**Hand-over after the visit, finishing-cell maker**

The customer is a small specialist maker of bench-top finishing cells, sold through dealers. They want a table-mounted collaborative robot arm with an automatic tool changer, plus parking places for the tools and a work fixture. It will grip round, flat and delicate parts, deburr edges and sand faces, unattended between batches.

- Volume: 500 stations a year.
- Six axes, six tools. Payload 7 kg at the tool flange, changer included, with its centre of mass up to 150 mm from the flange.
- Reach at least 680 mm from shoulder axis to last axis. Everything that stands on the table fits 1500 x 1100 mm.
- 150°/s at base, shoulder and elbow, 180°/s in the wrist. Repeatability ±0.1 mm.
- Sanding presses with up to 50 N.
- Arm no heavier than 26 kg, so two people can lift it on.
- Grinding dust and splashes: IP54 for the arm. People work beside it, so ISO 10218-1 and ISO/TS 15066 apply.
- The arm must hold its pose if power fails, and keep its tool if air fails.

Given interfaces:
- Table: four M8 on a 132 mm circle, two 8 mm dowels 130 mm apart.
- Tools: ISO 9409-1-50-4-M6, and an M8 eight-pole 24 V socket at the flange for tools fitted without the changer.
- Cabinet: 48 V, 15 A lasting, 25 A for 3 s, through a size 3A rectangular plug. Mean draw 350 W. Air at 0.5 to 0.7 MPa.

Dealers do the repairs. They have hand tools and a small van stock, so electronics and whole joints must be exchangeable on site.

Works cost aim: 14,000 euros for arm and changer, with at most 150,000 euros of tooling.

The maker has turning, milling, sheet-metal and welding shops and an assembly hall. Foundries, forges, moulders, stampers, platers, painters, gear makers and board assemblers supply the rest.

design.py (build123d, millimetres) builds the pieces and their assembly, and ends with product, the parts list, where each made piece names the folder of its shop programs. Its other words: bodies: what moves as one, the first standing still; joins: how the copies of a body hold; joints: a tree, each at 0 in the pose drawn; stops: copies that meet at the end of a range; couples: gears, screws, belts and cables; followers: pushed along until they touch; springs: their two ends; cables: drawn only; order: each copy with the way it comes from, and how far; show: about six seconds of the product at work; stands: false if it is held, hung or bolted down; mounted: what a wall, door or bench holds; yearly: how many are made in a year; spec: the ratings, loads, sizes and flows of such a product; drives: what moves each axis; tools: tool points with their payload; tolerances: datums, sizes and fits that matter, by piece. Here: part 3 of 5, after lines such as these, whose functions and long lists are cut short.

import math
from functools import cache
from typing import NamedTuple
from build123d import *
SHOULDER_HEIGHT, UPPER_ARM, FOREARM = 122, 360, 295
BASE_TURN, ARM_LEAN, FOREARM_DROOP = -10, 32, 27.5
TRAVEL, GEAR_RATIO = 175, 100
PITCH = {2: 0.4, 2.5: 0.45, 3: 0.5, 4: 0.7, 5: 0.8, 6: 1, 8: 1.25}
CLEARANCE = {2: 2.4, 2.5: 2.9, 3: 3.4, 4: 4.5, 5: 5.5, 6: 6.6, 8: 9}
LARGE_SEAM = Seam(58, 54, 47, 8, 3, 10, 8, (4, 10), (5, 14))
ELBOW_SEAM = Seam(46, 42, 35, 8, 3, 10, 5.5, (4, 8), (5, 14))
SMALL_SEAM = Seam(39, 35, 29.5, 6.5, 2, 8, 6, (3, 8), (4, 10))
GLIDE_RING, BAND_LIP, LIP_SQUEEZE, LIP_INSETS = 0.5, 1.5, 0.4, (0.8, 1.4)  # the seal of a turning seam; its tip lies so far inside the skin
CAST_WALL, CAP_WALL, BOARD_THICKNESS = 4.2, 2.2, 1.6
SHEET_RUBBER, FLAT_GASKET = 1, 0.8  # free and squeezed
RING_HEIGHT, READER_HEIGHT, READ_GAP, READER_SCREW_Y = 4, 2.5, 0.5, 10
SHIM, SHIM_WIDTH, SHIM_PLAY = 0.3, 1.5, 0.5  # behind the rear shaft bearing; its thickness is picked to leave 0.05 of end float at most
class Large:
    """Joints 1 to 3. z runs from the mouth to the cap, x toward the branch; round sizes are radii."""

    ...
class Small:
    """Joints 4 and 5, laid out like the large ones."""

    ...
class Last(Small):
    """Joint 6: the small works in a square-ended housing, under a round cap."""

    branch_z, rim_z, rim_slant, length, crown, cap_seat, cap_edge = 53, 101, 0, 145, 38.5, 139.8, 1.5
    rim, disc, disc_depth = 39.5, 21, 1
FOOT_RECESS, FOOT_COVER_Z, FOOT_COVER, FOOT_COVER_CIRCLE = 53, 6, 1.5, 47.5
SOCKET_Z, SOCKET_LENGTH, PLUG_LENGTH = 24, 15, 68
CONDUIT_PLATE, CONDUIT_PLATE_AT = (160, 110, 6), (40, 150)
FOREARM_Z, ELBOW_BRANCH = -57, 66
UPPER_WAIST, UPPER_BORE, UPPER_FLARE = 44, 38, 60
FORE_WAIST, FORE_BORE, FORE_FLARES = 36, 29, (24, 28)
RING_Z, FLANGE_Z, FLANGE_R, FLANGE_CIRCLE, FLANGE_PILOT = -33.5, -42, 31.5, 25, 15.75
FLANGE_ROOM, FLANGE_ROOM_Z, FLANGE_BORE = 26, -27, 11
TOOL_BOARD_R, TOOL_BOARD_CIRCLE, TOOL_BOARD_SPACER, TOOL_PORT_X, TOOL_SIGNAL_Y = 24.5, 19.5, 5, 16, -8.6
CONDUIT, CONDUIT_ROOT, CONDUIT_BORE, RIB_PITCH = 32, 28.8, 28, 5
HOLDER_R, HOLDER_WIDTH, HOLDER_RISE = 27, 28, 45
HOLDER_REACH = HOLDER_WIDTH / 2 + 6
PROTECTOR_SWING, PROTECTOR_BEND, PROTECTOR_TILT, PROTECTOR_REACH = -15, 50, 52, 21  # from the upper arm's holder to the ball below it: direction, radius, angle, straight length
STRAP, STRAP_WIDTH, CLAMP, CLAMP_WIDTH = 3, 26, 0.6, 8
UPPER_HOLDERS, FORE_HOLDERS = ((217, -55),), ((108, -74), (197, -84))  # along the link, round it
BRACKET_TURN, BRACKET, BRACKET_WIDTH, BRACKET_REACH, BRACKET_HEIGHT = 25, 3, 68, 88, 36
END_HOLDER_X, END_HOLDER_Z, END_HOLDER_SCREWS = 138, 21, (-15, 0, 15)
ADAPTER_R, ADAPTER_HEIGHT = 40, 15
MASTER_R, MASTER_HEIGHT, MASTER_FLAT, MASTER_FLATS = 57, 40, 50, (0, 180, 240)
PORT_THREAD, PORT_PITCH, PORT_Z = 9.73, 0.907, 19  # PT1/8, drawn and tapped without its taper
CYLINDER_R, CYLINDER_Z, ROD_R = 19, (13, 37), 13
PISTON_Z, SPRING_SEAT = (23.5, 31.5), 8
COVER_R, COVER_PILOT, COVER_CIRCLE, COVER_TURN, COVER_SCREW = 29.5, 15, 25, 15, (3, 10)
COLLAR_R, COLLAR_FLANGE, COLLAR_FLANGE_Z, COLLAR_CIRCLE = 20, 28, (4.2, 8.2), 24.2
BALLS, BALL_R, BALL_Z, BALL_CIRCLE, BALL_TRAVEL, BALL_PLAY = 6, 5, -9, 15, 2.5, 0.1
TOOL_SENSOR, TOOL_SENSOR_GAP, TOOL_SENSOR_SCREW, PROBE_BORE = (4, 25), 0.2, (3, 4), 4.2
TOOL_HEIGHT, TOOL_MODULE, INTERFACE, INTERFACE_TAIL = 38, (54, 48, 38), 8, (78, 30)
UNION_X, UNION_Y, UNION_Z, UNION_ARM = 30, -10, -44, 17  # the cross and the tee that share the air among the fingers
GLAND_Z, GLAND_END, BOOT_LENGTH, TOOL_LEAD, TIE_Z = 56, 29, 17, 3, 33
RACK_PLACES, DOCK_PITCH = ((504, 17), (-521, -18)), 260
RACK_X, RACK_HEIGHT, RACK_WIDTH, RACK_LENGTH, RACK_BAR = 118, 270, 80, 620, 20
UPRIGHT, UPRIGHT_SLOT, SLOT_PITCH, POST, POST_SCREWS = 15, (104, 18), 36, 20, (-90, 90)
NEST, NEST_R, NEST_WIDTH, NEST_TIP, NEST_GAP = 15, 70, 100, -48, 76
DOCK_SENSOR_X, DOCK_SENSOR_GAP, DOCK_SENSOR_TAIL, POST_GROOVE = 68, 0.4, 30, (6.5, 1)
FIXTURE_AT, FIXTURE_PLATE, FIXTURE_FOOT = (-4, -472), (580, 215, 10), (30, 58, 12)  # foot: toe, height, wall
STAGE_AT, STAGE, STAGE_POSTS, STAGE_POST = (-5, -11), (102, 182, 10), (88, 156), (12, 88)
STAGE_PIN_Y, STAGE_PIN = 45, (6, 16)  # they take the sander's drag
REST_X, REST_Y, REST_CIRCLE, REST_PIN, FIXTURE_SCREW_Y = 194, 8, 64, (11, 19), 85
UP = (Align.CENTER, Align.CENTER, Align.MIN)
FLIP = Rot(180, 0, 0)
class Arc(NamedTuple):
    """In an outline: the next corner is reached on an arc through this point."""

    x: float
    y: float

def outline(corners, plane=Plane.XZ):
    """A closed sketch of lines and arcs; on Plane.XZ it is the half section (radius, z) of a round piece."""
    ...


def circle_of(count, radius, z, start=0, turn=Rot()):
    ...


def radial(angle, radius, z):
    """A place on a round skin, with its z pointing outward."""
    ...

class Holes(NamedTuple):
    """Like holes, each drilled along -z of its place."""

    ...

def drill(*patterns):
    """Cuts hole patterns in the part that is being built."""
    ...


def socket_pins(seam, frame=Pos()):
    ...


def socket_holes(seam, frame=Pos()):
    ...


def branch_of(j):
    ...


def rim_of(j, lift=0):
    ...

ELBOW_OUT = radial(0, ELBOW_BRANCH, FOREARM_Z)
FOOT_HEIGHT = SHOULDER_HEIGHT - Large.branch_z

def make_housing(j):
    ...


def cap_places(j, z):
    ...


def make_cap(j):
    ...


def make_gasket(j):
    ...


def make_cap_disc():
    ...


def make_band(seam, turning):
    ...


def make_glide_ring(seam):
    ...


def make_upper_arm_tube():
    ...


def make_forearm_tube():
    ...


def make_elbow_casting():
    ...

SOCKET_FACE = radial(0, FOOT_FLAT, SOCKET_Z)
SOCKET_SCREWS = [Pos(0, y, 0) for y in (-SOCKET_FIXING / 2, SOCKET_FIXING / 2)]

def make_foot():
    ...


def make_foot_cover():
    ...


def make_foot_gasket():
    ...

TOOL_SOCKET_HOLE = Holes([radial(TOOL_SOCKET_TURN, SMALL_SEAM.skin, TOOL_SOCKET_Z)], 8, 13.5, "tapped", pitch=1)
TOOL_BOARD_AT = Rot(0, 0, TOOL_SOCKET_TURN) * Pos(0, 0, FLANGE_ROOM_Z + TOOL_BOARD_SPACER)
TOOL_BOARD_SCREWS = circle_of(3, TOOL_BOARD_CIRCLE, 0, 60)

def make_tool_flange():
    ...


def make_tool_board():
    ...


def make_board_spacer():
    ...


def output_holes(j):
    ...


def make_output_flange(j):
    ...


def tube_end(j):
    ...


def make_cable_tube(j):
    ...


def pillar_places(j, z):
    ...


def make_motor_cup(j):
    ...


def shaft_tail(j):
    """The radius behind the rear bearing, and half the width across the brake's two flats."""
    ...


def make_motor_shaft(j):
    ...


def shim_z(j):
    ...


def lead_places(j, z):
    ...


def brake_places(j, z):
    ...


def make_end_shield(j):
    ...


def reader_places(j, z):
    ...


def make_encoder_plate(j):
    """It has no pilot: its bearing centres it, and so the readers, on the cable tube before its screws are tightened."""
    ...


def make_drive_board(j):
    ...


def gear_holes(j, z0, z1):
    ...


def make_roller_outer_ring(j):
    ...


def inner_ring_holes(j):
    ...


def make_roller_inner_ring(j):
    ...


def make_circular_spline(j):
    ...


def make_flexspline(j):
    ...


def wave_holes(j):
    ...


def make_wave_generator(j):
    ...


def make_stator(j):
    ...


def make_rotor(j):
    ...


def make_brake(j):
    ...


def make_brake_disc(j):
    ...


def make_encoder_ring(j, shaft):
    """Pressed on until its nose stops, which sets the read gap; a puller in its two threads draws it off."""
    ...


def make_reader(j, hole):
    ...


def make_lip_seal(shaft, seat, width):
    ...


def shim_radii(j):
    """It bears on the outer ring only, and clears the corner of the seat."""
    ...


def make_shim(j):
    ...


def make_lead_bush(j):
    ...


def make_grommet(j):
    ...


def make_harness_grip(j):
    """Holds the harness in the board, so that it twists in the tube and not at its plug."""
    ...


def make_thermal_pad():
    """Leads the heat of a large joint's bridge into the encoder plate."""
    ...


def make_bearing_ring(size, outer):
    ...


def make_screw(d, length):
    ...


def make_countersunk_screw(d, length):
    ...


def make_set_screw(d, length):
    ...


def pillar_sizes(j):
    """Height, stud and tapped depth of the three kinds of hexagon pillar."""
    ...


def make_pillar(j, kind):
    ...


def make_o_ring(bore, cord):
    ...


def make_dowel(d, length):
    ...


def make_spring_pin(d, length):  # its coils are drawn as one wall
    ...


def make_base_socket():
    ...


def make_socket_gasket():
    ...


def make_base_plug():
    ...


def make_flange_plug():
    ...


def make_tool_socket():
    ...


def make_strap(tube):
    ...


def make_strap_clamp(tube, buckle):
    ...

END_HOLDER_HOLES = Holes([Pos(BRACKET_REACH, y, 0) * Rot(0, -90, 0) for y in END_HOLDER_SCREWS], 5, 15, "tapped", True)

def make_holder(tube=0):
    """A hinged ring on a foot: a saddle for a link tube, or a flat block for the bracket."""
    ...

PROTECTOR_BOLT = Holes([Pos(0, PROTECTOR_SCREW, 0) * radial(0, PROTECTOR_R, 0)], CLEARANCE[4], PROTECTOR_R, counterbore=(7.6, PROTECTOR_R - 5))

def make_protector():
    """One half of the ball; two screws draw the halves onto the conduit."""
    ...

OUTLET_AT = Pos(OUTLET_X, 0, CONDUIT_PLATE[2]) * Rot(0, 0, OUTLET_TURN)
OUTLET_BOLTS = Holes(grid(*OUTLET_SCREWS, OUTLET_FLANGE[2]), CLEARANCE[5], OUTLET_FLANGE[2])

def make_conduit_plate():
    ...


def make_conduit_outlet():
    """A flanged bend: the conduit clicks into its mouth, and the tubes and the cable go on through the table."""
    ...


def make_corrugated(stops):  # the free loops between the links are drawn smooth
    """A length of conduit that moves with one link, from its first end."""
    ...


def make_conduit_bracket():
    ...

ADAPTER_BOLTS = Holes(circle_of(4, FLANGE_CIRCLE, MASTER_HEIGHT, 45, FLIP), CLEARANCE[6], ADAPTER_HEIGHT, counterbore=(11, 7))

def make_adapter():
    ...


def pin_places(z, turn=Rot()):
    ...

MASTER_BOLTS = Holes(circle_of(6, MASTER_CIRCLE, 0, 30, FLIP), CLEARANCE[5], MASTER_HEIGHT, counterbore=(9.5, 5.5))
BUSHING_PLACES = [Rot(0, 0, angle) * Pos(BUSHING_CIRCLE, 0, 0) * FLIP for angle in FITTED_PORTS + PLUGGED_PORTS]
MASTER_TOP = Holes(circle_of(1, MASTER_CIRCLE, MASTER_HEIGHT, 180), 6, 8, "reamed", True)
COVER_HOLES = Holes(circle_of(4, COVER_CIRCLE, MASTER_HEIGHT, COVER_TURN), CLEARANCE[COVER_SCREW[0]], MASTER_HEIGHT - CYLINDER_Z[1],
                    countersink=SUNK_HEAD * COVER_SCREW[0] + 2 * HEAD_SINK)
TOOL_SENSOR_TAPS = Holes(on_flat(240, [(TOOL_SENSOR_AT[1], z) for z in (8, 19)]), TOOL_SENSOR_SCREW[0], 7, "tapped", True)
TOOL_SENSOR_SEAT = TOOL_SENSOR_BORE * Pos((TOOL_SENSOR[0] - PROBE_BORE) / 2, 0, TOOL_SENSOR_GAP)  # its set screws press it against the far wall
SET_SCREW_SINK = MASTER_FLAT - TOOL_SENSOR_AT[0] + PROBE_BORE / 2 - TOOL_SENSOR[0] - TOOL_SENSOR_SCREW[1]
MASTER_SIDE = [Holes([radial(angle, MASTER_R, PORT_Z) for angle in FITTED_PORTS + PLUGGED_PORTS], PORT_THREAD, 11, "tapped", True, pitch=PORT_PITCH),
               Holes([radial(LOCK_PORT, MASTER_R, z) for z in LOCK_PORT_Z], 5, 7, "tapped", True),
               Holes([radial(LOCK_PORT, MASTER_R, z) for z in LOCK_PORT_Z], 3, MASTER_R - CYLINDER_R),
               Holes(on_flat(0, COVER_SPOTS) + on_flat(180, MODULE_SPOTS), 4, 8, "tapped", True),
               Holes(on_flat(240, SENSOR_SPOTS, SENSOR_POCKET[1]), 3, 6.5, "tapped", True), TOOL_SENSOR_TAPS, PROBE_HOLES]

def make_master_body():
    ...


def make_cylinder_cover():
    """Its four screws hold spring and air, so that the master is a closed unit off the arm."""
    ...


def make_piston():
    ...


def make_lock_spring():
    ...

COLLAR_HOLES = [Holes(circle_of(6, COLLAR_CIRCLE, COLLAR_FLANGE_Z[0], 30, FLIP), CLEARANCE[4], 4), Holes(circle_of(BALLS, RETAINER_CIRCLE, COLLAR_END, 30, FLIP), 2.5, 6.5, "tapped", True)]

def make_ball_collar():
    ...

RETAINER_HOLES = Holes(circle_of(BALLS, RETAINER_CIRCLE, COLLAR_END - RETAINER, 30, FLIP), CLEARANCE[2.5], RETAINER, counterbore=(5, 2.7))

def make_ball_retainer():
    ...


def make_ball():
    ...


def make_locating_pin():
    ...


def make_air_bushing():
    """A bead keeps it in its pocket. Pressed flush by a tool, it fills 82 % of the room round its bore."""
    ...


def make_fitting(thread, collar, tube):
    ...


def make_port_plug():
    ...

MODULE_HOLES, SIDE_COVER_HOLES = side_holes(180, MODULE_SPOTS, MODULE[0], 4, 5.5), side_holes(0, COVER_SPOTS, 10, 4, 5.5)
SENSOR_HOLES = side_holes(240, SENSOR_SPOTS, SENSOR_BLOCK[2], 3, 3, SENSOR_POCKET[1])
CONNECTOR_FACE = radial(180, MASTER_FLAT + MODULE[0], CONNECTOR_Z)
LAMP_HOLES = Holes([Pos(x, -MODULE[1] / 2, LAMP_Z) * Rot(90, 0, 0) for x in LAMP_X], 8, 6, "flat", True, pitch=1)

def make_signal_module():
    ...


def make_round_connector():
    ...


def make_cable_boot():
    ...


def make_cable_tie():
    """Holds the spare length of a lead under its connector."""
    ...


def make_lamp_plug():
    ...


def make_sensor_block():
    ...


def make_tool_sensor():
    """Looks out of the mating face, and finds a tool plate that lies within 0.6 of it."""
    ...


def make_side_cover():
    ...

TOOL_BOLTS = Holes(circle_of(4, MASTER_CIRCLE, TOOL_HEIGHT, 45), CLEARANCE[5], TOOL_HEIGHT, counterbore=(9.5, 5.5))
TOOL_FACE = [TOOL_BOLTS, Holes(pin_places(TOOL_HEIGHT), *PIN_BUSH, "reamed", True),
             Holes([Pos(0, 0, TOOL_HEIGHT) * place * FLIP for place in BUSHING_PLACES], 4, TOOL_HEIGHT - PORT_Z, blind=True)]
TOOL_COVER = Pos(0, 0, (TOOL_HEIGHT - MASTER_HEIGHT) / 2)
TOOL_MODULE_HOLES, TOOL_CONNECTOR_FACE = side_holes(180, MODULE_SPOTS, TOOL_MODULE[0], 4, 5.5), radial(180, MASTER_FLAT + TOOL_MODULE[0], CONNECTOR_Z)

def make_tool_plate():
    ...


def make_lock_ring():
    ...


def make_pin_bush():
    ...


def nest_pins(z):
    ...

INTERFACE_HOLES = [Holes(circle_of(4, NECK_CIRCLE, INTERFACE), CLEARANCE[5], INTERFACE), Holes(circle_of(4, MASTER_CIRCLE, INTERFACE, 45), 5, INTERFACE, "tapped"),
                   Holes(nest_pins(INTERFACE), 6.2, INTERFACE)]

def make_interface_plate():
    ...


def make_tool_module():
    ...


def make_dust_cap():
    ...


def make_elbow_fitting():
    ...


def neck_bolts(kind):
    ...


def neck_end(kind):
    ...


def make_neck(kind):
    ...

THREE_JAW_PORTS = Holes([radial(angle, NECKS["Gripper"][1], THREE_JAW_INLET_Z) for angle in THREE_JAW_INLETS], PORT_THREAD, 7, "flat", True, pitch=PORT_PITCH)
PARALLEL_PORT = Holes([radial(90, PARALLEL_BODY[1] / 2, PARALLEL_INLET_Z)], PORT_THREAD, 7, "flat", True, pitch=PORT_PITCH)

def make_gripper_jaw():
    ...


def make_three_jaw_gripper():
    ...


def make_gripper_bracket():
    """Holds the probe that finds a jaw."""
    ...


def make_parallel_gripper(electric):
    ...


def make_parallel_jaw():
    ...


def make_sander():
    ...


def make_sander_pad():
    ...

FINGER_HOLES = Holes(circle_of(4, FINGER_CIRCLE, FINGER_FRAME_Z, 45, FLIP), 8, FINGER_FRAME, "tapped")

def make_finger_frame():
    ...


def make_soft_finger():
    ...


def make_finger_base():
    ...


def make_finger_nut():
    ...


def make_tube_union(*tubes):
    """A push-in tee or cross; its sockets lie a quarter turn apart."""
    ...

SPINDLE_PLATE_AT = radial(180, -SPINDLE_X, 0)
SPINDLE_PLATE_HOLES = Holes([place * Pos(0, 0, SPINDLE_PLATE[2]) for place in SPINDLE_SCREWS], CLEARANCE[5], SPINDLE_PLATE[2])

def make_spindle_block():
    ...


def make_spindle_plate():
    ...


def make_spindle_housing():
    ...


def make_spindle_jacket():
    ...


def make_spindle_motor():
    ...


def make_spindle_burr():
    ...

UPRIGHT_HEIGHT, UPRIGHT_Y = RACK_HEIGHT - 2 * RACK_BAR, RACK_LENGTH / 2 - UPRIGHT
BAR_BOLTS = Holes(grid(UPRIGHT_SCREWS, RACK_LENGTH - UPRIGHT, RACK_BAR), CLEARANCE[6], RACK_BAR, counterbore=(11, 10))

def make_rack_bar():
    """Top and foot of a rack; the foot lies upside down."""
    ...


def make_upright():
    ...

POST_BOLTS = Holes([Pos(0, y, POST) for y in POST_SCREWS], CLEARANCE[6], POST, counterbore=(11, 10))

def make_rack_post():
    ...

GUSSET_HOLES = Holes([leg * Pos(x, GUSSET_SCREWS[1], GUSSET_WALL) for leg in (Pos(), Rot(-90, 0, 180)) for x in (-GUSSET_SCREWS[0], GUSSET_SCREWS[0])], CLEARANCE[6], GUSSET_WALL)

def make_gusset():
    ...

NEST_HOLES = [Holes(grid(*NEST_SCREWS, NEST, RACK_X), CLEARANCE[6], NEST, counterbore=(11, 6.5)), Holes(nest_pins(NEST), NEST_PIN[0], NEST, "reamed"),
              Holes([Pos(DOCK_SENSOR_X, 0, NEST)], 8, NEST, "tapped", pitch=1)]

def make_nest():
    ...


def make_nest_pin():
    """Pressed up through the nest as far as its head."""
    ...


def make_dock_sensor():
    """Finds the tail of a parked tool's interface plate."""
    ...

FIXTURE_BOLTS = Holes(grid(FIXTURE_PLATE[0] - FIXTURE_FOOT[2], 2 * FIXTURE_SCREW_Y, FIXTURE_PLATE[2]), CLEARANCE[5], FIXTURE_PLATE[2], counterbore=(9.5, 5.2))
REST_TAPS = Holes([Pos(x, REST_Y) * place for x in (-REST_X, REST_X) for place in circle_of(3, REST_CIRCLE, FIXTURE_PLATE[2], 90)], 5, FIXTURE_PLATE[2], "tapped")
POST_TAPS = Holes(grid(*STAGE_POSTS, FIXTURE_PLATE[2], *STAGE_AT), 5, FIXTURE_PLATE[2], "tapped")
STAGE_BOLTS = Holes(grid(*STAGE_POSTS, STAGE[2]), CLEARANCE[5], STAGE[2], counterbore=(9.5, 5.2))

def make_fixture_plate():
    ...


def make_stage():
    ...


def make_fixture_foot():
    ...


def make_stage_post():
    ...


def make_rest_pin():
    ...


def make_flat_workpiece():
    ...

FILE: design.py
def make_cast_workpiece():
    """A crankcase cover, open side up."""
    bolts = [(-67, 60), (-64, -33), (-35, -63), (3, -106), (93, -87), (90, 49), (8, 73)]
    hub, lugs = Pos(-8, -7, 0), [(-54, -55), (1, -107)]
    with BuildPart() as work:
        with BuildSketch() as body:
            Polygon(*bolts, align=None)
            fillet(body.vertices(), 22)
        extrude(amount=38)
        with BuildSketch(Plane.XY.offset(28)):
            offset(Polygon(*bolts, align=None), 3)
            with Locations(*bolts):
                Circle(7.5)
        extrude(amount=10)
        with Locations((15, -35, 0)):
            Cylinder(68, 19, align=UP)  # drum, with a bead
            Cylinder(70, 3, align=UP)
        with Locations(*lugs):
            Cylinder(6.5, 15, align=UP)
        with BuildSketch(Plane.XY.offset(12)):
            offset(body.sketch, -5)
        extrude(amount=30, mode=Mode.SUBTRACT)
        with BuildSketch():
            for turn in (24, 62, 93, 139, 187, 275):
                with Locations(hub * Rot(0, 0, turn)):
                    Rectangle(120, 2.5, align=(Align.MIN, Align.CENTER))  # ribs
            add(body.sketch, mode=Mode.INTERSECT)
        extrude(amount=33)
        with Locations((50, 46, 12)):
            add(Solid.revolve(outline([(0, 0), (11, 0), (11, 13), Arc(7.8, 20.8), (0, 24)]).face(), 360, Axis.Z))
        drill(Holes([Pos(x, y, 38) for x, y in bolts], 8, 10, "flat"), Holes([Pos(x, y, 15) for x, y in lugs], 5, 8, "flat"))
        for place, outer, length in ((hub, 30, 38), (Pos(30, -50, 0), 12, 38), (Pos(41, -92, 19) * Rot(90, 0, 0), 14, 31)):
            with Locations(place):
                Cylinder(outer, length, align=UP)
                Cylinder(outer - 5, length, align=UP, mode=Mode.SUBTRACT)
        with Locations(*circle_of(3, REST_CIRCLE, 0, 90)):
            Cylinder(8, 28, align=UP)
            Cylinder(3.7, 9, align=UP, mode=Mode.SUBTRACT)
    return work.part


# ---------------------------------------------------------------- Where everything stands

J1 = Pos(0, 0, FOOT_HEIGHT) * Rot(0, 0, BASE_TURN)
J2 = J1 * branch_of(Large) * Rot(0, 0, 180 - ARM_LEAN)
J3 = J2 * Pos(UPPER_ARM, 0, 0) * Rot(0, 0, 180)
ELBOW = J3 * Rot(0, 0, ARM_LEAN + FOREARM_DROOP - 90)
J4 = ELBOW * Pos(FOREARM, 0, FOREARM_Z + Small.branch_z) * Rot(0, 180, 0)
J5 = J4 * Rot(0, 0, FOREARM_DROOP - 180) * branch_of(Small).inverse()
J6 = J5 * Rot(0, 0, -90) * branch_of(Last).inverse()
FLANGE = J6 * Rot(0, 0, -90 - BASE_TURN)
MASTER = FLANGE * Pos(0, 0, FLANGE_Z - BRACKET - ADAPTER_HEIGHT - MASTER_HEIGHT)
BASE_SOCKET, FOOT_COVER_AT = SOCKET_FACE * Pos(0, 0, FLAT_GASKET), Pos(0, 0, FOOT_COVER_Z - FLAT_GASKET - FOOT_COVER)
TOOL_BOARD, OUTLET = FLANGE * TOOL_BOARD_AT, Pos(*CONDUIT_PLATE_AT) * OUTLET_AT
UPPER_TUBE, FORE_TUBE = J2 * branch_of(Large), ELBOW * ELBOW_OUT
BRACKET_AT = FLANGE * Pos(0, 0, FLANGE_Z - BRACKET) * Rot(0, 0, BRACKET_TURN)
UPPER_STRAPS = [UPPER_TUBE * Pos(0, 0, along - Large.branch) * Rot(0, 0, turn) for along, turn in UPPER_HOLDERS]
FORE_STRAPS = [FORE_TUBE * Pos(0, 0, along - ELBOW_BRANCH) * Rot(0, 0, turn) * FLIP for along, turn in FORE_HOLDERS]
PROTECTOR = FLANGE * Pos(-42, -66, 57) * Rot(0, 0, -22) * Rot(0, 90, 0) * Rot(0, 0, -90) * FLIP
UPPER_CLIP = UPPER_STRAPS[0] * Pos(UPPER_WAIST + HOLDER_RISE, 0, -HOLDER_WIDTH / 2) * Rot(0, 0, PROTECTOR_SWING)
UPPER_PROTECTOR = UPPER_CLIP * Pos(0, PROTECTOR_BEND) * Rot(PROTECTOR_TILT, 0, 0) * Pos(0, -PROTECTOR_BEND, -PROTECTOR_REACH) * Rot(0, 0, 90)
PROTECTOR_HALVES = [ball * Rot(0, 0, turn) for ball in (PROTECTOR, UPPER_PROTECTOR) for turn in (0, 180)]
LAMP_PLUGS = [MASTER * place * Rot(0, 0, -22) for place in LAMP_HOLES.places]

RACKS = [Pos(*place) * Rot(0, 0, turn) for place, turn in zip(RACK_PLACES, (0, 180))]
RACK_MIDDLES = [rack * Pos(RACK_X, 0, RACK_HEIGHT / 2) for rack in RACKS]
BARS = [middle * Rot(turn, 0, 0) * Pos(0, 0, UPRIGHT_HEIGHT / 2) for middle in RACK_MIDDLES for turn in (180, 0)]
UPRIGHTS = [middle * Rot(turn, 0, 0) * Pos(0, 0, UPRIGHT_Y) for middle in RACK_MIDDLES for turn in (90, -90)]
POSTS = [upright * radial(180, RACK_WIDTH / 2, UPRIGHT / 2) for upright in UPRIGHTS]
GUSSETS = [upright * Rot(0, 0, turn) * Pos(0, UPRIGHT_HEIGHT / 2, 0) * FLIP for upright in UPRIGHTS for turn in (0, 180)]
NESTS = [Pos(0, k * DOCK_PITCH, RACK_HEIGHT) * rack for rack in RACKS for k in (-1, 0, 1)]
DOCKS = [nest * Pos(0, 0, NEST + INTERFACE) for nest in NESTS]
SPINDLE_DOCK, FINGER_DOCK, SANDER_DOCK, *GRIPPER_DOCKS = DOCKS
UNDER = Pos(0, 0, -INTERFACE)
THREE_JAW = GRIPPER_DOCKS[0] * neck_end("Gripper")
SOFT_PORT = 2  # the low-pressure port: plugged on every tool but the soft gripper
WIRED, PIPED = (0, 3, 4), ((0, 1), (SOFT_PORT,), (1,), (0, 1), (), (1,))  # the docks with a connector, and the ports in use at each
ELBOWS = [[dock * MASTER_SIDE[0].seats[k] * Rot(0, 0, 115 if k == SOFT_PORT else 50) for k in ports] for dock, ports in zip(DOCKS, PIPED)]
PLUGS = [[dock * seat for k, seat in enumerate(MASTER_SIDE[0].seats) if k not in ports] for dock, ports in zip(DOCKS, PIPED)]
GRIPPER_ELBOWS = [THREE_JAW * seat * Rot(0, 0, turn) for seat, turn in zip(THREE_JAW_PORTS.seats, (100, 90))]
ELECTRIC_GRIPPER, AIR_GRIPPER = (dock * neck_end("Gripper") for dock in GRIPPER_DOCKS[1:])
PARALLEL_ELBOW = AIR_GRIPPER * PARALLEL_PORT.seats[0] * Rot(0, 0, 90)
TOOL_CONNECTORS = [DOCKS[k] * TOOL_CONNECTOR_FACE * Rot(0, 0, 90) for k in WIRED]
BOOT = radial(270, GLAND_END, GLAND_Z)
FINGERS = [FINGER_DOCK * UNDER * place * FLIP for place in FINGER_HOLES.places]
TUBE_TEE, TUBE_CROSS = (FINGER_DOCK * UNDER * Pos(x, UNION_Y, UNION_Z) for x in (UNION_X, -UNION_X))
FIXTURE = Pos(*FIXTURE_AT, FIXTURE_FOOT[1])
FIXTURE_FEET = [Pos(*FIXTURE_AT) * Rot(0, 0, turn) * Pos(-FIXTURE_PLATE[0] / 2, 0, 0) for turn in (0, 180)]
STAGE_TOP = FIXTURE * Pos(*STAGE_AT, FIXTURE_PLATE[2] + STAGE_POST[1])


class Joint(NamedTuple):
    name: str
    size: type
    frame: Location  # of its housing
    output: Location  # of its output flange
    housing_link: str
    output_link: str
    angle: float  # from the upright home pose
    speed: float


JOINTS = [Joint("base", Large, J1, Pos(0, 0, FOOT_HEIGHT), "shoulder", "foot", BASE_TURN, 150),
          Joint("shoulder", Large, J2, J1 * branch_of(Large), "upper arm", "shoulder", -ARM_LEAN, 150),
          Joint("elbow", Large, J3, ELBOW, "upper arm", "forearm", ARM_LEAN + 90 + FOREARM_DROOP, 150),
          Joint("wrist 1", Small, J4, J5 * branch_of(Small), "forearm", "inner wrist", FOREARM_DROOP, 180),
          Joint("wrist 2", Small, J5, J6 * branch_of(Last), "inner wrist", "outer wrist", 90, 180),
          Joint("wrist 3", Last, J6, FLANGE, "outer wrist", "hand", 0, 180)]
LINKS = ["foot", "shoulder", "upper arm", "forearm", "inner wrist", "outer wrist", "hand"]
LINK_SEAMS = [(LARGE_SEAM, UPPER_TUBE), (LARGE_SEAM, J3 * branch_of(Large)), (ELBOW_SEAM, FORE_TUBE), (SMALL_SEAM, J4 * branch_of(Small))]

@cache
def works(j):
    """The pieces of a joint: what carries each (housing, rotor or output), and where its copies lie."""
    here, (plate_front, plate_back) = [Pos()], j.plate_z
    shaft_bearings = [Pos(0, 0, z) for z in j.shaft_bearing_z]
    tube_bearing = [Pos(0, 0, plate_back + READER_HEIGHT - j.tube_bearing[2])]
    carried = {
        "housing": {"crossed roller outer ring": here, "circular spline": here, "gear screw": gear_holes(j, *j.bearing_z).places, "motor cup": here,
                    "shaft seal": [Pos(0, 0, j.shaft_bearing_z[0] - 5)], "shaft bearing outer ring": shaft_bearings, "stator": here, "end shield": here,
                    "shim": [Pos(0, 0, shim_z(j))], "lead bush": lead_places(j, j.shield_z),
                    "motor pillar": pillar_places(j, j.shield_z), "brake": here, "brake screw": brake_places(j, j.brake_z), "encoder plate": here,
                    "plate screw": pillar_places(j, plate_back), "tube bearing outer ring": tube_bearing,
                    "motor encoder reader": [Pos(0, 0, plate_front - READER_HEIGHT)], "output encoder reader": [Pos(0, 0, plate_back)],
                    "reader screw": reader_places(j, plate_back + READER_HEIGHT), "board pillar": cap_places(j, plate_back),
                    "thermal pad": [Pos(-7, 33, plate_back)] * (j is Large), "drive board": [Pos(0, 0, j.board_z)], "harness grip": [Pos(0, 0, j.board_z)],
                    "cap screw": cap_places(j, j.cap_seat)},
        "rotor": {"wave generator": here, "wave generator screw": wave_holes(j).places, "tube seal": [Pos(0, 0, j.shaft_flange_z[0] - 5)], "motor shaft": here,
                  "shaft bearing inner ring": shaft_bearings, "rotor": here, "brake disc": here, "motor encoder ring": [Pos(0, 0, j.brake_z)]},
        "output": {"crossed roller inner ring": here, "flexspline": here, "output flange": here, "output screw": output_holes(j).places, "cable tube": here,
                   "grommet": [FLIP, Pos(0, 0, tube_end(j))], "tube bearing inner ring": tube_bearing,
                   "output encoder ring": [Pos(0, 0, tube_end(j) - RING_HEIGHT)], "seam screw": socket_holes(j.seam).seats,
                   "seam pin": socket_pins(j.seam).places, "glide ring": [Pos(0, 0, -GLIDE_RING)], "seam band": here}}
    return {piece: (carrier, places) for carrier, pieces in carried.items() for piece, places in pieces.items()}


def fitted(size, piece, shape):
    """The copies of a piece in the three joints of one size."""
    return [(joint.output if works(joint.size)[piece][0] == "output" else joint.frame) * place * shape
            for joint in JOINTS if joint.size.name == size.name for place in works(joint.size)[piece][1]]


def spread(shape, frames, places=(Pos(),)):
    return [frame * place * shape for frame in frames for place in places]


def point(frame, *local):
    return [round(v, 3) for v in (frame * Pos(*local)).position]


def way(frame, *local):
    return [round(v, 6) for v in ((frame * Pos(*(local or (0, 0, 1)))).position - frame.position).normalized()]


def stop(link, frame, at, heading):
    """A place on a cable's way, with its direction there."""
    return [link, point(frame, *at), way(frame, *heading)]


ARM = Rot(0, 0, BASE_TURN)
UPPER_CONDUIT = [*[stop("upper arm", UPPER_PROTECTOR, (0, 0, z), (0, 0, 1)) for z in (-PROTECTOR_REACH, PROTECTOR_REACH)],
                 *[stop("upper arm", UPPER_CLIP, (0, 0, z), (0, 0, 1)) for z in (0, HOLDER_WIDTH / 2 + HOLDER_REACH)]]
FORE_CONDUIT = [stop("forearm", ARM, (-8, 190, 488), (-0.1, -1, 0)),
                *[stop("forearm", strap, (FORE_WAIST + HOLDER_RISE, 0, z), (0, 0, -1)) for strap in FORE_STRAPS for z in (HOLDER_REACH, -HOLDER_REACH)],
                stop("forearm", ARM, (8, -116, 336), (0.05, -0.85, -0.5)), stop("forearm", ARM, (28, -180, 301), (0.55, -0.77, -0.28))]
WRIST_CONDUIT = [stop("protector", PROTECTOR, (0, 0, z), (0, 0, -1)) for z in (30, -60)]
END_CONDUIT = [stop("hand", BRACKET_AT, (END_HOLDER_X, 0, END_HOLDER_Z + z), (0, 0, -1)) for z in (HOLDER_REACH + 5, 5 - HOLDER_REACH)]


if __name__ == "__main__":
    assembly = Compound(children=[
        Pos() * make_foot(),  # Foot-1
        FOOT_COVER_AT * make_foot_cover(),  # Foot cover-1
        FOOT_COVER_AT * Pos(0, 0, FOOT_COVER) * make_foot_gasket(),  # Foot gasket-1
        *spread(make_screw(3, 8), [FOOT_COVER_AT], circle_of(4, FOOT_COVER_CIRCLE, 0, 45, FLIP)),  # Foot cover screw
        BASE_SOCKET * make_base_socket(),  # Base socket-1
        BASE_SOCKET * Pos(0, 0, -SHEET_RUBBER) * make_socket_gasket(),  # Socket gasket-1
        *spread(make_screw(3, 8), [BASE_SOCKET * Pos(0, 0, 2)], SOCKET_SCREWS),  # Socket screw
        BASE_SOCKET * Pos(0, 0, SOCKET_LENGTH) * make_base_plug(),  # Base plug-1
        *spread(make_housing(Large), [J1, J2, J3]),  # Large housing
        *spread(make_housing(Small), [J4, J5]),  # Small housing
        J6 * make_housing(Last),  # Last housing-1
        *spread(make_cap(Large), [J1, J2, J3]),  # Large cap
        *spread(make_cap(Small), [J4, J5]),  # Small cap
        J6 * make_cap(Last),  # Last cap-1
        J6 * Pos(0, 0, Last.length - Last.disc_depth) * make_cap_disc(),  # Cap disc-1
        *spread(make_gasket(Large), [J1, J2, J3], [rim_of(Large)]),  # Large gasket
        *spread(make_gasket(Small), [J4, J5], [rim_of(Small)]),  # Small gasket
        J6 * rim_of(Last) * make_gasket(Last),  # Last gasket-1
        *spread(make_pillar(Large, "cap pillar"), [J1, J2, J3], cap_places(Large, Large.board_z + BOARD_THICKNESS)),  # Large cap pillar
        *spread(make_pillar(Small, "cap pillar"), [J4, J5], cap_places(Small, Small.board_z + BOARD_THICKNESS)),  # Small cap pillar
        *spread(make_pillar(Last, "cap pillar"), [J6], cap_places(Last, Last.board_z + BOARD_THICKNESS)),  # Last cap pillar
        UPPER_TUBE * make_upper_arm_tube(),  # Upper arm tube-1
        *spread(make_screw(*LARGE_SEAM.screw), [UPPER_TUBE, J3 * branch_of(Large)], socket_holes(LARGE_SEAM).seats),  # Upper arm screw
        *spread(make_spring_pin(*LARGE_SEAM.pin), [UPPER_TUBE, J3 * branch_of(Large)], socket_pins(LARGE_SEAM).places),  # Upper arm pin
        *spread(make_band(LARGE_SEAM, False), [UPPER_TUBE, J3 * branch_of(Large)]),  # Upper arm band
        ELBOW * make_elbow_casting(),  # Elbow casting-1
        *spread(make_screw(*ELBOW_SEAM.screw), [FORE_TUBE], socket_holes(ELBOW_SEAM).seats),  # Elbow screw
        *spread(make_spring_pin(*ELBOW_SEAM.pin), [FORE_TUBE], socket_pins(ELBOW_SEAM).places),  # Elbow pin
        FORE_TUBE * make_band(ELBOW_SEAM, False),  # Elbow band-1
        FORE_TUBE * make_forearm_tube(),  # Forearm tube-1
        *spread(make_screw(*SMALL_SEAM.screw), [J4 * branch_of(Small)], socket_holes(SMALL_SEAM).seats),  # Forearm screw
        *spread(make_spring_pin(*SMALL_SEAM.pin), [J4 * branch_of(Small)], socket_pins(SMALL_SEAM).places),  # Forearm pin
        J4 * branch_of(Small) * make_band(SMALL_SEAM, False),  # Forearm band-1
        *fitted(Large, "crossed roller outer ring", make_roller_outer_ring(Large)),  # Large crossed roller outer ring
        *fitted(Large, "crossed roller inner ring", make_roller_inner_ring(Large)),  # Large crossed roller inner ring
        *fitted(Large, "circular spline", make_circular_spline(Large)),  # Large circular spline
        *fitted(Large, "flexspline", make_flexspline(Large)),  # Large flexspline
        *fitted(Large, "wave generator", make_wave_generator(Large)),  # Large wave generator
        *fitted(Large, "wave generator screw", make_screw(*Large.wave_screw)),  # Large wave generator screw
        *fitted(Large, "gear screw", make_screw(*Large.gear_screw)),  # Large gear screw
        *fitted(Large, "motor cup", make_motor_cup(Large)),  # Large motor cup
        *fitted(Large, "motor shaft", make_motor_shaft(Large)),  # Large motor shaft
        *fitted(Large, "shaft seal", make_lip_seal(Large.seal_land, Large.shaft_bearing[1] / 2, 4)),  # Large shaft seal
        *fitted(Large, "tube seal", make_lip_seal(Large.tube, Large.shaft_bearing[0] / 2, 3)),  # Large tube seal
        *fitted(Large, "shaft bearing outer ring", make_bearing_ring(Large.shaft_bearing, True)),  # Large shaft bearing outer ring
        *fitted(Large, "shaft bearing inner ring", make_bearing_ring(Large.shaft_bearing, False)),  # Large shaft bearing inner ring
        *fitted(Large, "stator", make_stator(Large)),  # Large stator
        *fitted(Large, "rotor", make_rotor(Large)),  # Large rotor
        *fitted(Large, "end shield", make_end_shield(Large)),  # Large end shield
        *fitted(Large, "shim", make_shim(Large)),  # Large shim
        *fitted(Large, "lead bush", make_lead_bush(Large)),  # Large lead bush
        *fitted(Large, "motor pillar", make_pillar(Large, "motor pillar")),  # Large motor pillar
        *fitted(Large, "brake", make_brake(Large)),  # Large brake
        *fitted(Large, "brake disc", make_brake_disc(Large)),  # Large brake disc
        *fitted(Large, "brake screw", make_screw(*Large.brake_screw)),  # Large brake screw
        *fitted(Large, "output flange", make_output_flange(Large)),  # Large output flange
        *fitted(Large, "output screw", make_screw(*Large.output_screw)),  # Large output screw
        *fitted(Large, "cable tube", make_cable_tube(Large)),  # Large cable tube
        *fitted(Large, "grommet", make_grommet(Large)),  # Large grommet
        *fitted(Large, "encoder plate", make_encoder_plate(Large)),  # Large encoder plate
        *fitted(Large, "plate screw", make_screw(*Large.small_screw)),  # Large plate screw
        *fitted(Large, "tube bearing outer ring", make_bearing_ring(Large.tube_bearing, True)),  # Large tube bearing outer ring
        *fitted(Large, "tube bearing inner ring", make_bearing_ring(Large.tube_bearing, False)),  # Large tube bearing inner ring
        *fitted(Large, "motor encoder ring", make_encoder_ring(Large, shaft_tail(Large)[0])),  # Large motor encoder ring
        *fitted(Large, "motor encoder reader", make_reader(Large, 2)),  # Large motor encoder reader
        *fitted(Large, "output encoder ring", make_encoder_ring(Large, Large.tube)),  # Large output encoder ring
        *fitted(Large, "output encoder reader", make_reader(Large, CLEARANCE[2])),  # Large output encoder reader
        *fitted(Large, "reader screw", make_screw(*Large.reader_screw)),  # Large reader screw
        *fitted(Large, "board pillar", make_pillar(Large, "board pillar")),  # Large board pillar
        *fitted(Large, "drive board", make_drive_board(Large)),  # Large drive board
        *fitted(Large, "thermal pad", make_thermal_pad()),  # Large thermal pad
        *fitted(Large, "harness grip", make_harness_grip(Large)),  # Large harness grip
        *fitted(Large, "cap screw", make_screw(*Large.small_screw)),  # Large cap screw
        *fitted(Large, "seam screw", make_screw(*Large.seam.screw)),  # Large seam screw
        *fitted(Large, "seam pin", make_spring_pin(*Large.seam.pin)),  # Large seam pin
        *fitted(Large, "glide ring", make_glide_ring(Large.seam)),  # Large glide ring
        *fitted(Large, "seam band", make_band(Large.seam, True)),  # Large seam band
        *fitted(Small, "crossed roller outer ring", make_roller_outer_ring(Small)),  # Small crossed roller outer ring
        *fitted(Small, "crossed roller inner ring", make_roller_inner_ring(Small)),  # Small crossed roller inner ring
        *fitted(Small, "circular spline", make_circular_spline(Small)),  # Small circular spline
        *fitted(Small, "flexspline", make_flexspline(Small)),  # Small flexspline
        *fitted(Small, "wave generator", make_wave_generator(Small)),  # Small wave generator
        *fitted(Small, "wave generator screw", make_screw(*Small.wave_screw)),  # Small wave generator screw
        *fitted(Small, "gear screw", make_screw(*Small.gear_screw)),  # Small gear screw
        *fitted(Small, "motor cup", make_motor_cup(Small)),  # Small motor cup
        *fitted(Small, "motor shaft", make_motor_shaft(Small)),  # Small motor shaft
        *fitted(Small, "shaft seal", make_lip_seal(Small.seal_land, Small.shaft_bearing[1] / 2, 4)),  # Small shaft seal
        *fitted(Small, "tube seal", make_lip_seal(Small.tube, Small.shaft_bearing[0] / 2, 3)),  # Small tube seal
        *fitted(Small, "shaft bearing outer ring", make_bearing_ring(Small.shaft_bearing, True)),  # Small shaft bearing outer ring
        *fitted(Small, "shaft bearing inner ring", make_bearing_ring(Small.shaft_bearing, False)),  # Small shaft bearing inner ring
        *fitted(Small, "stator", make_stator(Small)),  # Small stator
        *fitted(Small, "rotor", make_rotor(Small)),  # Small rotor
        *fitted(Small, "end shield", make_end_shield(Small)),  # Small end shield
        *fitted(Small, "shim", make_shim(Small)),  # Small shim
        *fitted(Small, "lead bush", make_lead_bush(Small)),  # Small lead bush
        *fitted(Small, "motor pillar", make_pillar(Small, "motor pillar")),  # Small motor pillar
        *fitted(Small, "brake", make_brake(Small)),  # Small brake
        *fitted(Small, "brake disc", make_brake_disc(Small)),  # Small brake disc
        *fitted(Small, "brake screw", make_screw(*Small.brake_screw)),  # Small brake screw
        *fitted(Small, "output flange", make_output_flange(Small)),  # Small output flange
        *fitted(Small, "output screw", make_screw(*Small.output_screw)),  # Small output screw
        *fitted(Small, "cable tube", make_cable_tube(Small)),  # Small cable tube
        *fitted(Small, "grommet", make_grommet(Small)),  # Small grommet
        *fitted(Small, "encoder plate", make_encoder_plate(Small)),  # Small encoder plate
        *fitted(Small, "plate screw", make_screw(*Small.small_screw)),  # Small plate screw
        *fitted(Small, "tube bearing outer ring", make_bearing_ring(Small.tube_bearing, True)),  # Small tube bearing outer ring
        *fitted(Small, "tube bearing inner ring", make_bearing_ring(Small.tube_bearing, False)),  # Small tube bearing inner ring
        *fitted(Small, "motor encoder ring", make_encoder_ring(Small, shaft_tail(Small)[0])),  # Small motor encoder ring
        *fitted(Small, "motor encoder reader", make_reader(Small, 2)),  # Small motor encoder reader
        *fitted(Small, "output encoder ring", make_encoder_ring(Small, Small.tube)),  # Small output encoder ring
        *fitted(Small, "output encoder reader", make_reader(Small, CLEARANCE[2])),  # Small output encoder reader
        *fitted(Small, "reader screw", make_screw(*Small.reader_screw)),  # Small reader screw
        *fitted(Small, "board pillar", make_pillar(Small, "board pillar")),  # Small board pillar
        *fitted(Small, "drive board", make_drive_board(Small)),  # Small drive board
        *fitted(Small, "harness grip", make_harness_grip(Small)),  # Small harness grip
        *fitted(Small, "cap screw", make_screw(*Small.small_screw)),  # Small cap screw
        *fitted(Small, "seam screw", make_screw(*Small.seam.screw)),  # Small seam screw
        *fitted(Small, "seam pin", make_spring_pin(*Small.seam.pin)),  # Small seam pin
        *fitted(Small, "glide ring", make_glide_ring(Small.seam)),  # Small glide ring
        *fitted(Small, "seam band", make_band(Small.seam, True)),  # Small seam band
        FLANGE * make_tool_flange(),  # Tool flange-1
        FLANGE * Pos(0, 0, FLANGE_Z + 6) * make_flange_plug(),  # Flange plug-1
        FLANGE * TOOL_SOCKET_HOLE.seats[0] * make_tool_socket(),  # Tool socket-1
        TOOL_BOARD * make_tool_board(),  # Tool board-1
        *spread(make_board_spacer(), [TOOL_BOARD], TOOL_BOARD_SCREWS),  # Tool board spacer
        *spread(make_screw(2.5, 12), [TOOL_BOARD * Pos(0, 0, BOARD_THICKNESS)], TOOL_BOARD_SCREWS),  # Tool board screw
        *spread(make_strap(UPPER_WAIST), UPPER_STRAPS),  # Upper arm strap
        *spread(make_strap_clamp(UPPER_WAIST, -60), UPPER_STRAPS),  # Upper arm band clamp
        *spread(make_holder(UPPER_WAIST), UPPER_STRAPS),  # Upper arm conduit holder
        *spread(make_strap(FORE_WAIST), FORE_STRAPS),  # Forearm strap
        *spread(make_strap_clamp(FORE_WAIST, -52), FORE_STRAPS),  # Forearm band clamp
        *spread(make_holder(FORE_WAIST), FORE_STRAPS),  # Forearm conduit holder
        Pos(*CONDUIT_PLATE_AT) * make_conduit_plate(),  # Conduit plate-1
        OUTLET * make_conduit_outlet(),  # Conduit outlet-1
        *spread(make_screw(5, 10), [OUTLET], OUTLET_BOLTS.seats),  # Outlet screw
        Pos(*END_CONDUIT[0][1]) * make_corrugated(END_CONDUIT),  # End conduit-1
        Pos(*UPPER_CONDUIT[0][1]) * make_corrugated(UPPER_CONDUIT),  # Upper arm conduit-1
        Pos(*FORE_CONDUIT[0][1]) * make_corrugated(FORE_CONDUIT),  # Forearm conduit-1
        Pos(*WRIST_CONDUIT[0][1]) * make_corrugated(WRIST_CONDUIT),  # Wrist conduit-1
        *spread(make_protector(), PROTECTOR_HALVES),  # Conduit protector
        *spread(make_screw(4, 16), PROTECTOR_HALVES, PROTECTOR_BOLT.seats),  # Protector screw
        BRACKET_AT * make_conduit_bracket(),  # Conduit bracket-1
        BRACKET_AT * Pos(0, 0, END_HOLDER_Z) * make_holder(),  # End conduit holder-1
        *spread(make_screw(5, 16), [BRACKET_AT * Pos(-BRACKET, 0, END_HOLDER_Z)], END_HOLDER_HOLES.places),  # Holder screw
        MASTER * make_adapter(),  # Adapter-1
        *spread(make_screw(6, 20), [MASTER], ADAPTER_BOLTS.seats),  # Adapter screw
        *spread(make_dowel(6, 16), [FLANGE * Pos(FLANGE_CIRCLE, 0, FLANGE_Z - 10), MASTER * MASTER_TOP.places[0] * Pos(0, 0, -7.5)]),  # Dowel
        MASTER * make_master_body(),  # Master body-1
        *spread(make_screw(5, 45), [MASTER], MASTER_BOLTS.seats),  # Master screw
        MASTER * make_cylinder_cover(),  # Cylinder cover-1
        *spread(make_countersunk_screw(*COVER_SCREW), [MASTER], COVER_HOLES.seats),  # Cover screw
        MASTER * Pos(0, 0, CYLINDER_Z[1] - 0.75) * make_o_ring(39, 2),  # Cover O-ring-1
        MASTER * make_piston(),  # Piston-1
        MASTER * Pos(0, 0, sum(PISTON_Z) / 2) * make_o_ring(34.5, 2),  # Piston O-ring-1
        MASTER * Pos(0, 0, COLLAR_FLANGE_Z[1] + 1.35) * make_o_ring(25.5, 2),  # Rod O-ring-1
        MASTER * Pos(0, 0, SPRING_SEAT) * make_lock_spring(),  # Lock spring-1
        MASTER * make_ball_collar(),  # Ball collar-1
        *spread(make_screw(4, 12), [MASTER], COLLAR_HOLES[0].places),  # Collar screw
        *spread(make_ball(), [MASTER], circle_of(BALLS, BALL_CIRCLE, BALL_Z)),  # Lock ball
        MASTER * make_ball_retainer(),  # Ball retainer-1
        *spread(make_screw(2.5, 8), [MASTER], RETAINER_HOLES.seats),  # Retainer screw
        *spread(make_locating_pin(), [MASTER], pin_places(0)),  # Locating pin
        *spread(make_air_bushing(), [MASTER], BUSHING_PLACES),  # Air bushing
        *spread(make_fitting(PORT_THREAD, 5.8, 6), [MASTER], MASTER_SIDE[0].seats[:4]),  # Air fitting
        *spread(make_port_plug(), [MASTER], MASTER_SIDE[0].seats[4:]),  # Port plug
        *spread(make_fitting(5, 4.8, 4), [MASTER], MASTER_SIDE[1].seats),  # Lock fitting
        MASTER * make_signal_module(),  # Signal module-1
        MASTER * make_side_cover(),  # Side cover-1
        *spread(make_screw(4, 12), [MASTER], MODULE_HOLES.seats + SIDE_COVER_HOLES.seats),  # Module screw
        MASTER * CONNECTOR_FACE * make_round_connector(),  # Round connector-1
        *spread(make_lamp_plug(), LAMP_PLUGS),  # Sensor plug
        MASTER * make_sensor_block(),  # Sensor block-1
        *spread(make_screw(3, 8), [MASTER], SENSOR_HOLES.seats),  # Sensor screw
        MASTER * TOOL_SENSOR_SEAT * make_tool_sensor(),  # Tool sensor-1
        *spread(make_set_screw(*TOOL_SENSOR_SCREW), [MASTER * place for place in TOOL_SENSOR_TAPS.places], [Pos(0, 0, -SET_SCREW_SINK)]),  # Tool sensor screw
        *spread(make_rack_bar(), BARS),  # Rack bar
        *spread(make_upright(), UPRIGHTS),  # Upright
        *spread(make_screw(6, 20), BARS, BAR_BOLTS.seats),  # Bar screw
        *spread(make_rack_post(), POSTS),  # Rack post
        *spread(make_screw(6, 20), POSTS, POST_BOLTS.seats),  # Post screw
        *spread(make_gusset(), GUSSETS),  # Gusset
        *spread(make_screw(6, 20), GUSSETS, GUSSET_HOLES.seats),  # Gusset screw
        *spread(make_nest(), NESTS),  # Nest
        *spread(make_screw(6, 20), NESTS, NEST_HOLES[0].seats),  # Nest screw
        *spread(make_nest_pin(), NESTS, nest_pins(0)),  # Nest pin
        *spread(make_dock_sensor(), NESTS, [Pos(DOCK_SENSOR_X, 0, 0)]),  # Dock sensor
        *spread(make_tool_plate(), DOCKS),  # Tool plate
        *spread(make_lock_ring(), DOCKS),  # Lock ring
        *spread(make_pin_bush(), DOCKS, TOOL_FACE[1].places),  # Pin bush
        *spread(make_interface_plate(), DOCKS, [UNDER]),  # Interface plate
        *spread(make_screw(5, 40), DOCKS, TOOL_BOLTS.seats),  # Tool plate screw
        *spread(make_screw(5, 16), DOCKS, [UNDER * seat for seat in INTERFACE_HOLES[0].seats]),  # Interface screw
        *spread(make_tool_module(), DOCKS),  # Tool module
        *spread(make_side_cover(), DOCKS, [TOOL_COVER]),  # Tool side cover
        *spread(make_screw(4, 12), DOCKS, TOOL_MODULE_HOLES.seats + [TOOL_COVER * seat for seat in SIDE_COVER_HOLES.seats]),  # Tool module screw
        *spread(make_round_connector(), TOOL_CONNECTORS),  # Tool connector
        *spread(make_cable_boot(), TOOL_CONNECTORS, [BOOT]),  # Cable boot
        GRIPPER_DOCKS[0] * TOOL_CONNECTOR_FACE * make_cable_tie(),  # Cable tie-1
        *spread(make_dust_cap(), [dock for k, dock in enumerate(DOCKS) if k not in WIRED], [TOOL_CONNECTOR_FACE]),  # Dust cap
        *spread(make_port_plug(), sum(PLUGS, [])),  # Tool port plug
        *spread(make_elbow_fitting(), sum(ELBOWS, []) + GRIPPER_ELBOWS + [PARALLEL_ELBOW]),  # Elbow fitting
        SPINDLE_DOCK * UNDER * make_spindle_block(),  # Spindle block-1
        SPINDLE_DOCK * UNDER * SPINDLE_PLATE_AT * make_spindle_plate(),  # Spindle plate-1
        *spread(make_screw(5, 20), [SPINDLE_DOCK * UNDER * SPINDLE_PLATE_AT], SPINDLE_PLATE_HOLES.seats),  # Spindle screw
        SPINDLE_DOCK * UNDER * make_spindle_housing(),  # Spindle housing-1
        SPINDLE_DOCK * UNDER * make_spindle_jacket(),  # Spindle jacket-1
        SPINDLE_DOCK * UNDER * make_spindle_motor(),  # Spindle motor-1
        SPINDLE_DOCK * UNDER * make_spindle_burr(),  # Spindle burr-1
        FINGER_DOCK * UNDER * make_finger_frame(),  # Finger frame-1
        *spread(make_soft_finger(), FINGERS),  # Soft finger
        *spread(make_finger_base(), FINGERS),  # Finger base
        *spread(make_finger_nut(), FINGERS),  # Finger nut
        TUBE_CROSS * make_tube_union(4, 6, 4, 4),  # Tube cross-1
        TUBE_TEE * make_tube_union(4, 4, 4),  # Tube tee-1
        SANDER_DOCK * UNDER * make_neck("Sander"),  # Sander neck-1
        *spread(make_screw(5, 25), [SANDER_DOCK * UNDER], neck_bolts("Sander").seats),  # Sander screw
        SANDER_DOCK * neck_end("Sander") * make_sander(),  # Sander-1
        SANDER_DOCK * neck_end("Sander") * make_sander_pad(),  # Sander pad-1
        *spread(make_neck("Gripper"), GRIPPER_DOCKS, [UNDER]),  # Gripper neck
        *spread(make_screw(5, 16), GRIPPER_DOCKS, [UNDER * seat for seat in neck_bolts("Gripper").seats]),  # Gripper screw
        THREE_JAW * make_three_jaw_gripper(),  # Three-jaw gripper-1
        *spread(make_gripper_jaw(), [THREE_JAW], circle_of(3, 0, 0)),  # Gripper jaw
        *spread(make_gripper_bracket(), [THREE_JAW], circle_of(3, 0, 0)[1:]),  # Gripper bracket
        ELECTRIC_GRIPPER * make_parallel_gripper(True),  # Electric gripper-1
        *spread(make_parallel_jaw(), [ELECTRIC_GRIPPER], circle_of(2, 0, 0)),  # Electric gripper jaw

        AIR_GRIPPER * make_parallel_gripper(False),  # Parallel gripper-1
        *spread(make_parallel_jaw(), [AIR_GRIPPER], circle_of(2, 0, 0)),  # Parallel gripper jaw
        *spread(make_fixture_foot(), FIXTURE_FEET),  # Fixture foot
        FIXTURE * make_fixture_plate(),  # Fixture plate-1
        *spread(make_screw(5, 16), [FIXTURE * seat for seat in FIXTURE_BOLTS.seats] + [STAGE_TOP * seat for seat in STAGE_BOLTS.seats]),  # Fixture screw
        *spread(make_rest_pin(), [FIXTURE], REST_TAPS.places),  # Rest pin
        *spread(make_stage_post(), [FIXTURE], POST_TAPS.places),  # Stage post
        STAGE_TOP * make_stage(),  # Stage-1
        *spread(make_dowel(*STAGE_PIN), [STAGE_TOP], circle_of(2, STAGE_PIN_Y, 0, 90)),  # Stage pin
        STAGE_TOP * Pos(0, 0, STAGE[2]) * make_flat_workpiece(),  # Flat workpiece-1
        FIXTURE * Pos(-REST_X, REST_Y, FIXTURE_PLATE[2] + REST_PIN[1]) * make_cast_workpiece(),  # Cast workpiece-1
    ])


# ---------------------------------------------------------------- Pieces, links and joins

CRIMSON, SILVER, NATURAL = "#7d1232 paint", "#c4c6ca paint", "aluminium"
BLACK, ORANGE = "#1b1b1d anodised aluminium", "#e0701c anodised aluminium"
AL_6061, AL_7075, AL_CAST = "aluminium 6061-T6", "aluminium 7075-T6", "aluminium A356"
SANDER_UNIT, THREE_JAW_UNIT = "pneumatic orbital sander 80 mm, vane motor 200 W, 12000 rpm", "pneumatic three-jaw gripper, size 100, double-acting cylinder, 1800 N at 0.6 MPa"
FINGER_UNIT = "pneumatic bellows finger, 0.12 MPa at most"


def copies(name, count, first=1):
    return [f"{name}-{first + k}" for k in range(count)]


def within(joint, piece):
    """The names of a piece's copies in one joint."""
    if piece in works(joint.size):
        name, count, before = joint.size.name, len(works(joint.size)[piece][1]), JOINTS.index(joint) % 3
    else:
        name, count = joint.size.__name__, len(joint.size.cap_screws) if piece == "cap pillar" else 1
        before = [other for other in JOINTS if other.size is joint.size].index(joint)
    return copies(f"{name} {piece}", count, before * count + 1)


def made(name, material, finish):
    return {name: {"folder": name.lower().replace(" ", "_"), "material": material, "finish": finish}}


def bought(name, what, material, finish, grams, threads=(), **more):
    return {name: {"bought": what, "material": material, "finish": finish, "grams": grams, "threads": list(threads), **more}}


def screw(name, d, length, standard="ISO4762"):  # cap screws of class 12.9; each screw has a nylon locking patch
    return {name: {"bought": f"{standard} M{d}x{length}", "finish": "zinc steel"}}


def thread(male, d, frame, start, end, pitch=0):
    return {"male": male, "d": d, "pitch": pitch or PITCH[d], "from": point(frame, 0, 0, start), "to": point(frame, 0, 0, end)}


def tapped(holes):
    return [thread(False, holes.d, place, 0, -holes.depth, holes.lead) for place in holes.places]


def pillar(j, kind):
    (height, stud, depth), d = pillar_sizes(j)[kind], j.small_screw[0]
    threads = [thread(True, d, Pos(), 0, -stud), thread(False, d, Pos(), height, height - depth)]
    return bought(f"{j.__name__} {kind}", f"hexagon standoff M{d} x {height:.0f} + {stud}, male-female", "brass", "brass", round(height * j.pillar_flats**2 * 0.007, 1), threads)


def spring_pin(name, d, length):
    return bought(name, f"coiled spring pin ISO 8748 {d} x {length}", "spring steel", "steel", round(d * d * length * 0.0046, 1))


def joint_pieces(j, gear, motor, brake, bearings, grams):
    n = j.name
    gear = f"strain wave reducer size {gear}, {GEAR_RATIO}:1, with sealed crossed roller bearing"
    fast, slow = f"magnetic incremental encoder {2 * j.encoder:g} mm, 3.3 V", f"magnetic absolute encoder {2 * j.encoder:g} mm, 19 bit, 3.3 V"
    units = [("crossed roller outer ring", gear, "steel"), ("crossed roller inner ring", gear, "steel"), ("circular spline", gear, "blackened steel"),
             ("flexspline", gear, "steel"), ("wave generator", gear, "steel"), ("stator", motor, "copper"), ("rotor", motor, "nickel"),
             ("brake", brake, "blackened steel"), ("brake disc", brake, "steel"), ("motor encoder ring", fast, "blackened steel"), ("output encoder ring", slow, "blackened steel")]
    screws = {"gear": j.gear_screw, "wave generator": j.wave_screw, "brake": j.brake_screw, "output": j.output_screw,
              "plate": j.small_screw, "reader": j.reader_screw, "cap": j.small_screw, "seam": j.seam.screw}
    return [*[bought(f"{n} {piece}", what, "steel", finish, weight, tapped(inner_ring_holes(j)) * piece.endswith("inner ring"))
              for (piece, what, finish), weight in zip(units, grams)],
            *[screw(f"{n} {piece} screw", *size) for piece, size in screws.items()],
            *[{f"{n} {where} bearing {side} ring": {"bought": f"BEARING {number}"}} for where, number in zip(("shaft", "tube"), bearings) for side in ("inner", "outer")],
            bought(f"{n} motor encoder reader", fast, "FR4", "green plastic", 3, tapped(Holes(reader_places(j, READER_HEIGHT), 2, READER_HEIGHT))),
            bought(f"{n} output encoder reader", slow, "FR4", "green plastic", 3),
            bought(f"{n} shaft seal", f"lip seal {2 * j.seal_land:g} x {j.shaft_bearing[1]} x 4", "rubber NBR", "black rubber", 2),
            bought(f"{n} tube seal", f"lip seal {2 * j.tube:g} x {j.shaft_bearing[0]} x 3", "rubber NBR", "black rubber", 1),
            bought(f"{n} shim", f"shim ring {2 * shim_radii(j)[0]:g} x {2 * shim_radii(j)[1]:g} x {SHIM}, picked from 0.1 to 0.75 in steps of 0.05", "steel", "steel", 0.3),
            bought(f"{n} grommet", f"split tube-end grommet {2 * j.tube_bore}", "rubber NBR", "black rubber", 0.3),
            bought(f"{n} harness grip", f"split strain-relief grommet {2 * j.tube_bore} for three strands", "rubber NBR", "black rubber", 0.7),
            bought(f"{n} lead bush", f"sleeve grommet for a {j.motor_lead} mm lead", "silicone", "black rubber", 0.1),
            pillar(j, "motor pillar"), pillar(j, "board pillar"), spring_pin(f"{n} seam pin", *j.seam.pin), made(f"{n} glide ring", "PTFE", "black plastic"),
            made(f"{n} output flange", AL_7075, NATURAL), made(f"{n} cable tube", "stainless steel 304", "stainless steel"),
            made(f"{n} motor cup", AL_6061, NATURAL), made(f"{n} motor shaft", "alloy steel 42CrMo4", "blackened steel"),
            made(f"{n} end shield", AL_6061, NATURAL), made(f"{n} encoder plate", AL_6061, NATURAL),
            made(f"{n} drive board", "FR4", "green plastic"), made(f"{n} seam band", "rubber NBR", "black rubber")]


PIECES = [
    *joint_pieces(Large, 25, "frameless brushless motor 76 x 26, 48 V 500 W, 1.9 N m", "spring-applied disc brake 48 V 8 W, 2 N m", (6805, 6803), (560, 430, 400, 50, 120, 480, 200, 270, 30, 23, 28)),
    *joint_pieces(Small, "20, short cup", "frameless brushless motor 50 x 14, 48 V 130 W, 0.43 N m", "spring-applied disc brake 48 V 4 W, 0.4 N m", (6803, 6801), (142, 165, 156, 26, 52, 115, 50, 60, 8, 12, 14)),
    *[piece for j in (Large, Small, Last) for piece in (made(f"{j.__name__} housing", AL_CAST, CRIMSON), made(f"{j.__name__} cap", "PC-ABS", SILVER),
                                                        made(f"{j.__name__} gasket", "foam", "light grey rubber"), pillar(j, "cap pillar"))],
    bought("Large thermal pad", "thermal gap pad 30 x 11 x 10, 6 W/mK, self-adhesive", "silicone", "grey rubber", 10),
    bought("Flange plug", f"push-in sealing plug {2 * FLANGE_BORE} mm", "rubber NBR", "black rubber", 2),
    bought("Conduit outlet", f"flanged 90 degree fitting for {CONDUIT} mm conduit", "PA6", "black plastic", 50), screw("Outlet screw", 5, 10),
    made("Foot", AL_6061, NATURAL), made("Foot cover", "aluminium 5052-H32", NATURAL), made("Cap disc", "acrylic", "dark grey plastic"),
    made("Upper arm tube", AL_6061, NATURAL), made("Elbow casting", AL_CAST, CRIMSON), made("Forearm tube", AL_6061, NATURAL),
    made("Foot gasket", "rubber NBR", "black rubber"), made("Tool flange", AL_7075, NATURAL), made("Tool board", "FR4", "green plastic"),
    bought("Tool board spacer", f"solder-on spacer 5 x 2.7 x {TOOL_BOARD_SPACER}", "brass", "brass", 0.4), screw("Tool board screw", 2.5, 12),
    spring_pin("Upper arm pin", *LARGE_SEAM.pin), spring_pin("Elbow pin", *ELBOW_SEAM.pin), spring_pin("Forearm pin", *SMALL_SEAM.pin),
    *[made(f"{link} band", "rubber NBR", "black rubber") for link in ("Upper arm", "Elbow", "Forearm")],
    screw("Foot cover screw", 3, 8), screw("Socket screw", 3, 8),
    screw("Upper arm screw", *LARGE_SEAM.screw), screw("Elbow screw", *ELBOW_SEAM.screw), screw("Forearm screw", *SMALL_SEAM.screw),
    bought("Base socket", "rectangular bulkhead socket, size 3A, two 40 A contacts for 48 V and four for signals", "zinc", "light grey paint", 45),
    bought("Socket gasket", "flange gasket for a size 3A housing", "rubber NBR", "black rubber", 1),
    bought("Base plug", "rectangular hooded plug, size 3A, of the controller's cable", "zinc", "#4a4846 paint", 90),
    bought("Tool socket", "M8 tool socket, 8 poles, with dust cap", "brass", "nickel", 7, [thread(True, 8, Pos(), 0, -12, 1)]),
    *[piece for link, tube in (("Upper arm", UPPER_WAIST), ("Forearm", FORE_WAIST)) for piece in (
        bought(f"{link} strap", f"non-slip rubber strap for a {2 * tube} mm tube", "rubber EPDM", "black rubber", 20),
        bought(f"{link} band clamp", f"toggle band clamp {2 * (tube + STRAP)} mm", "stainless steel", "stainless steel", 16, flexible=True),
        bought(f"{link} conduit holder", f"hinged conduit clip {CONDUIT} mm on a {2 * tube} mm saddle", "PA6", "black plastic", 45))],
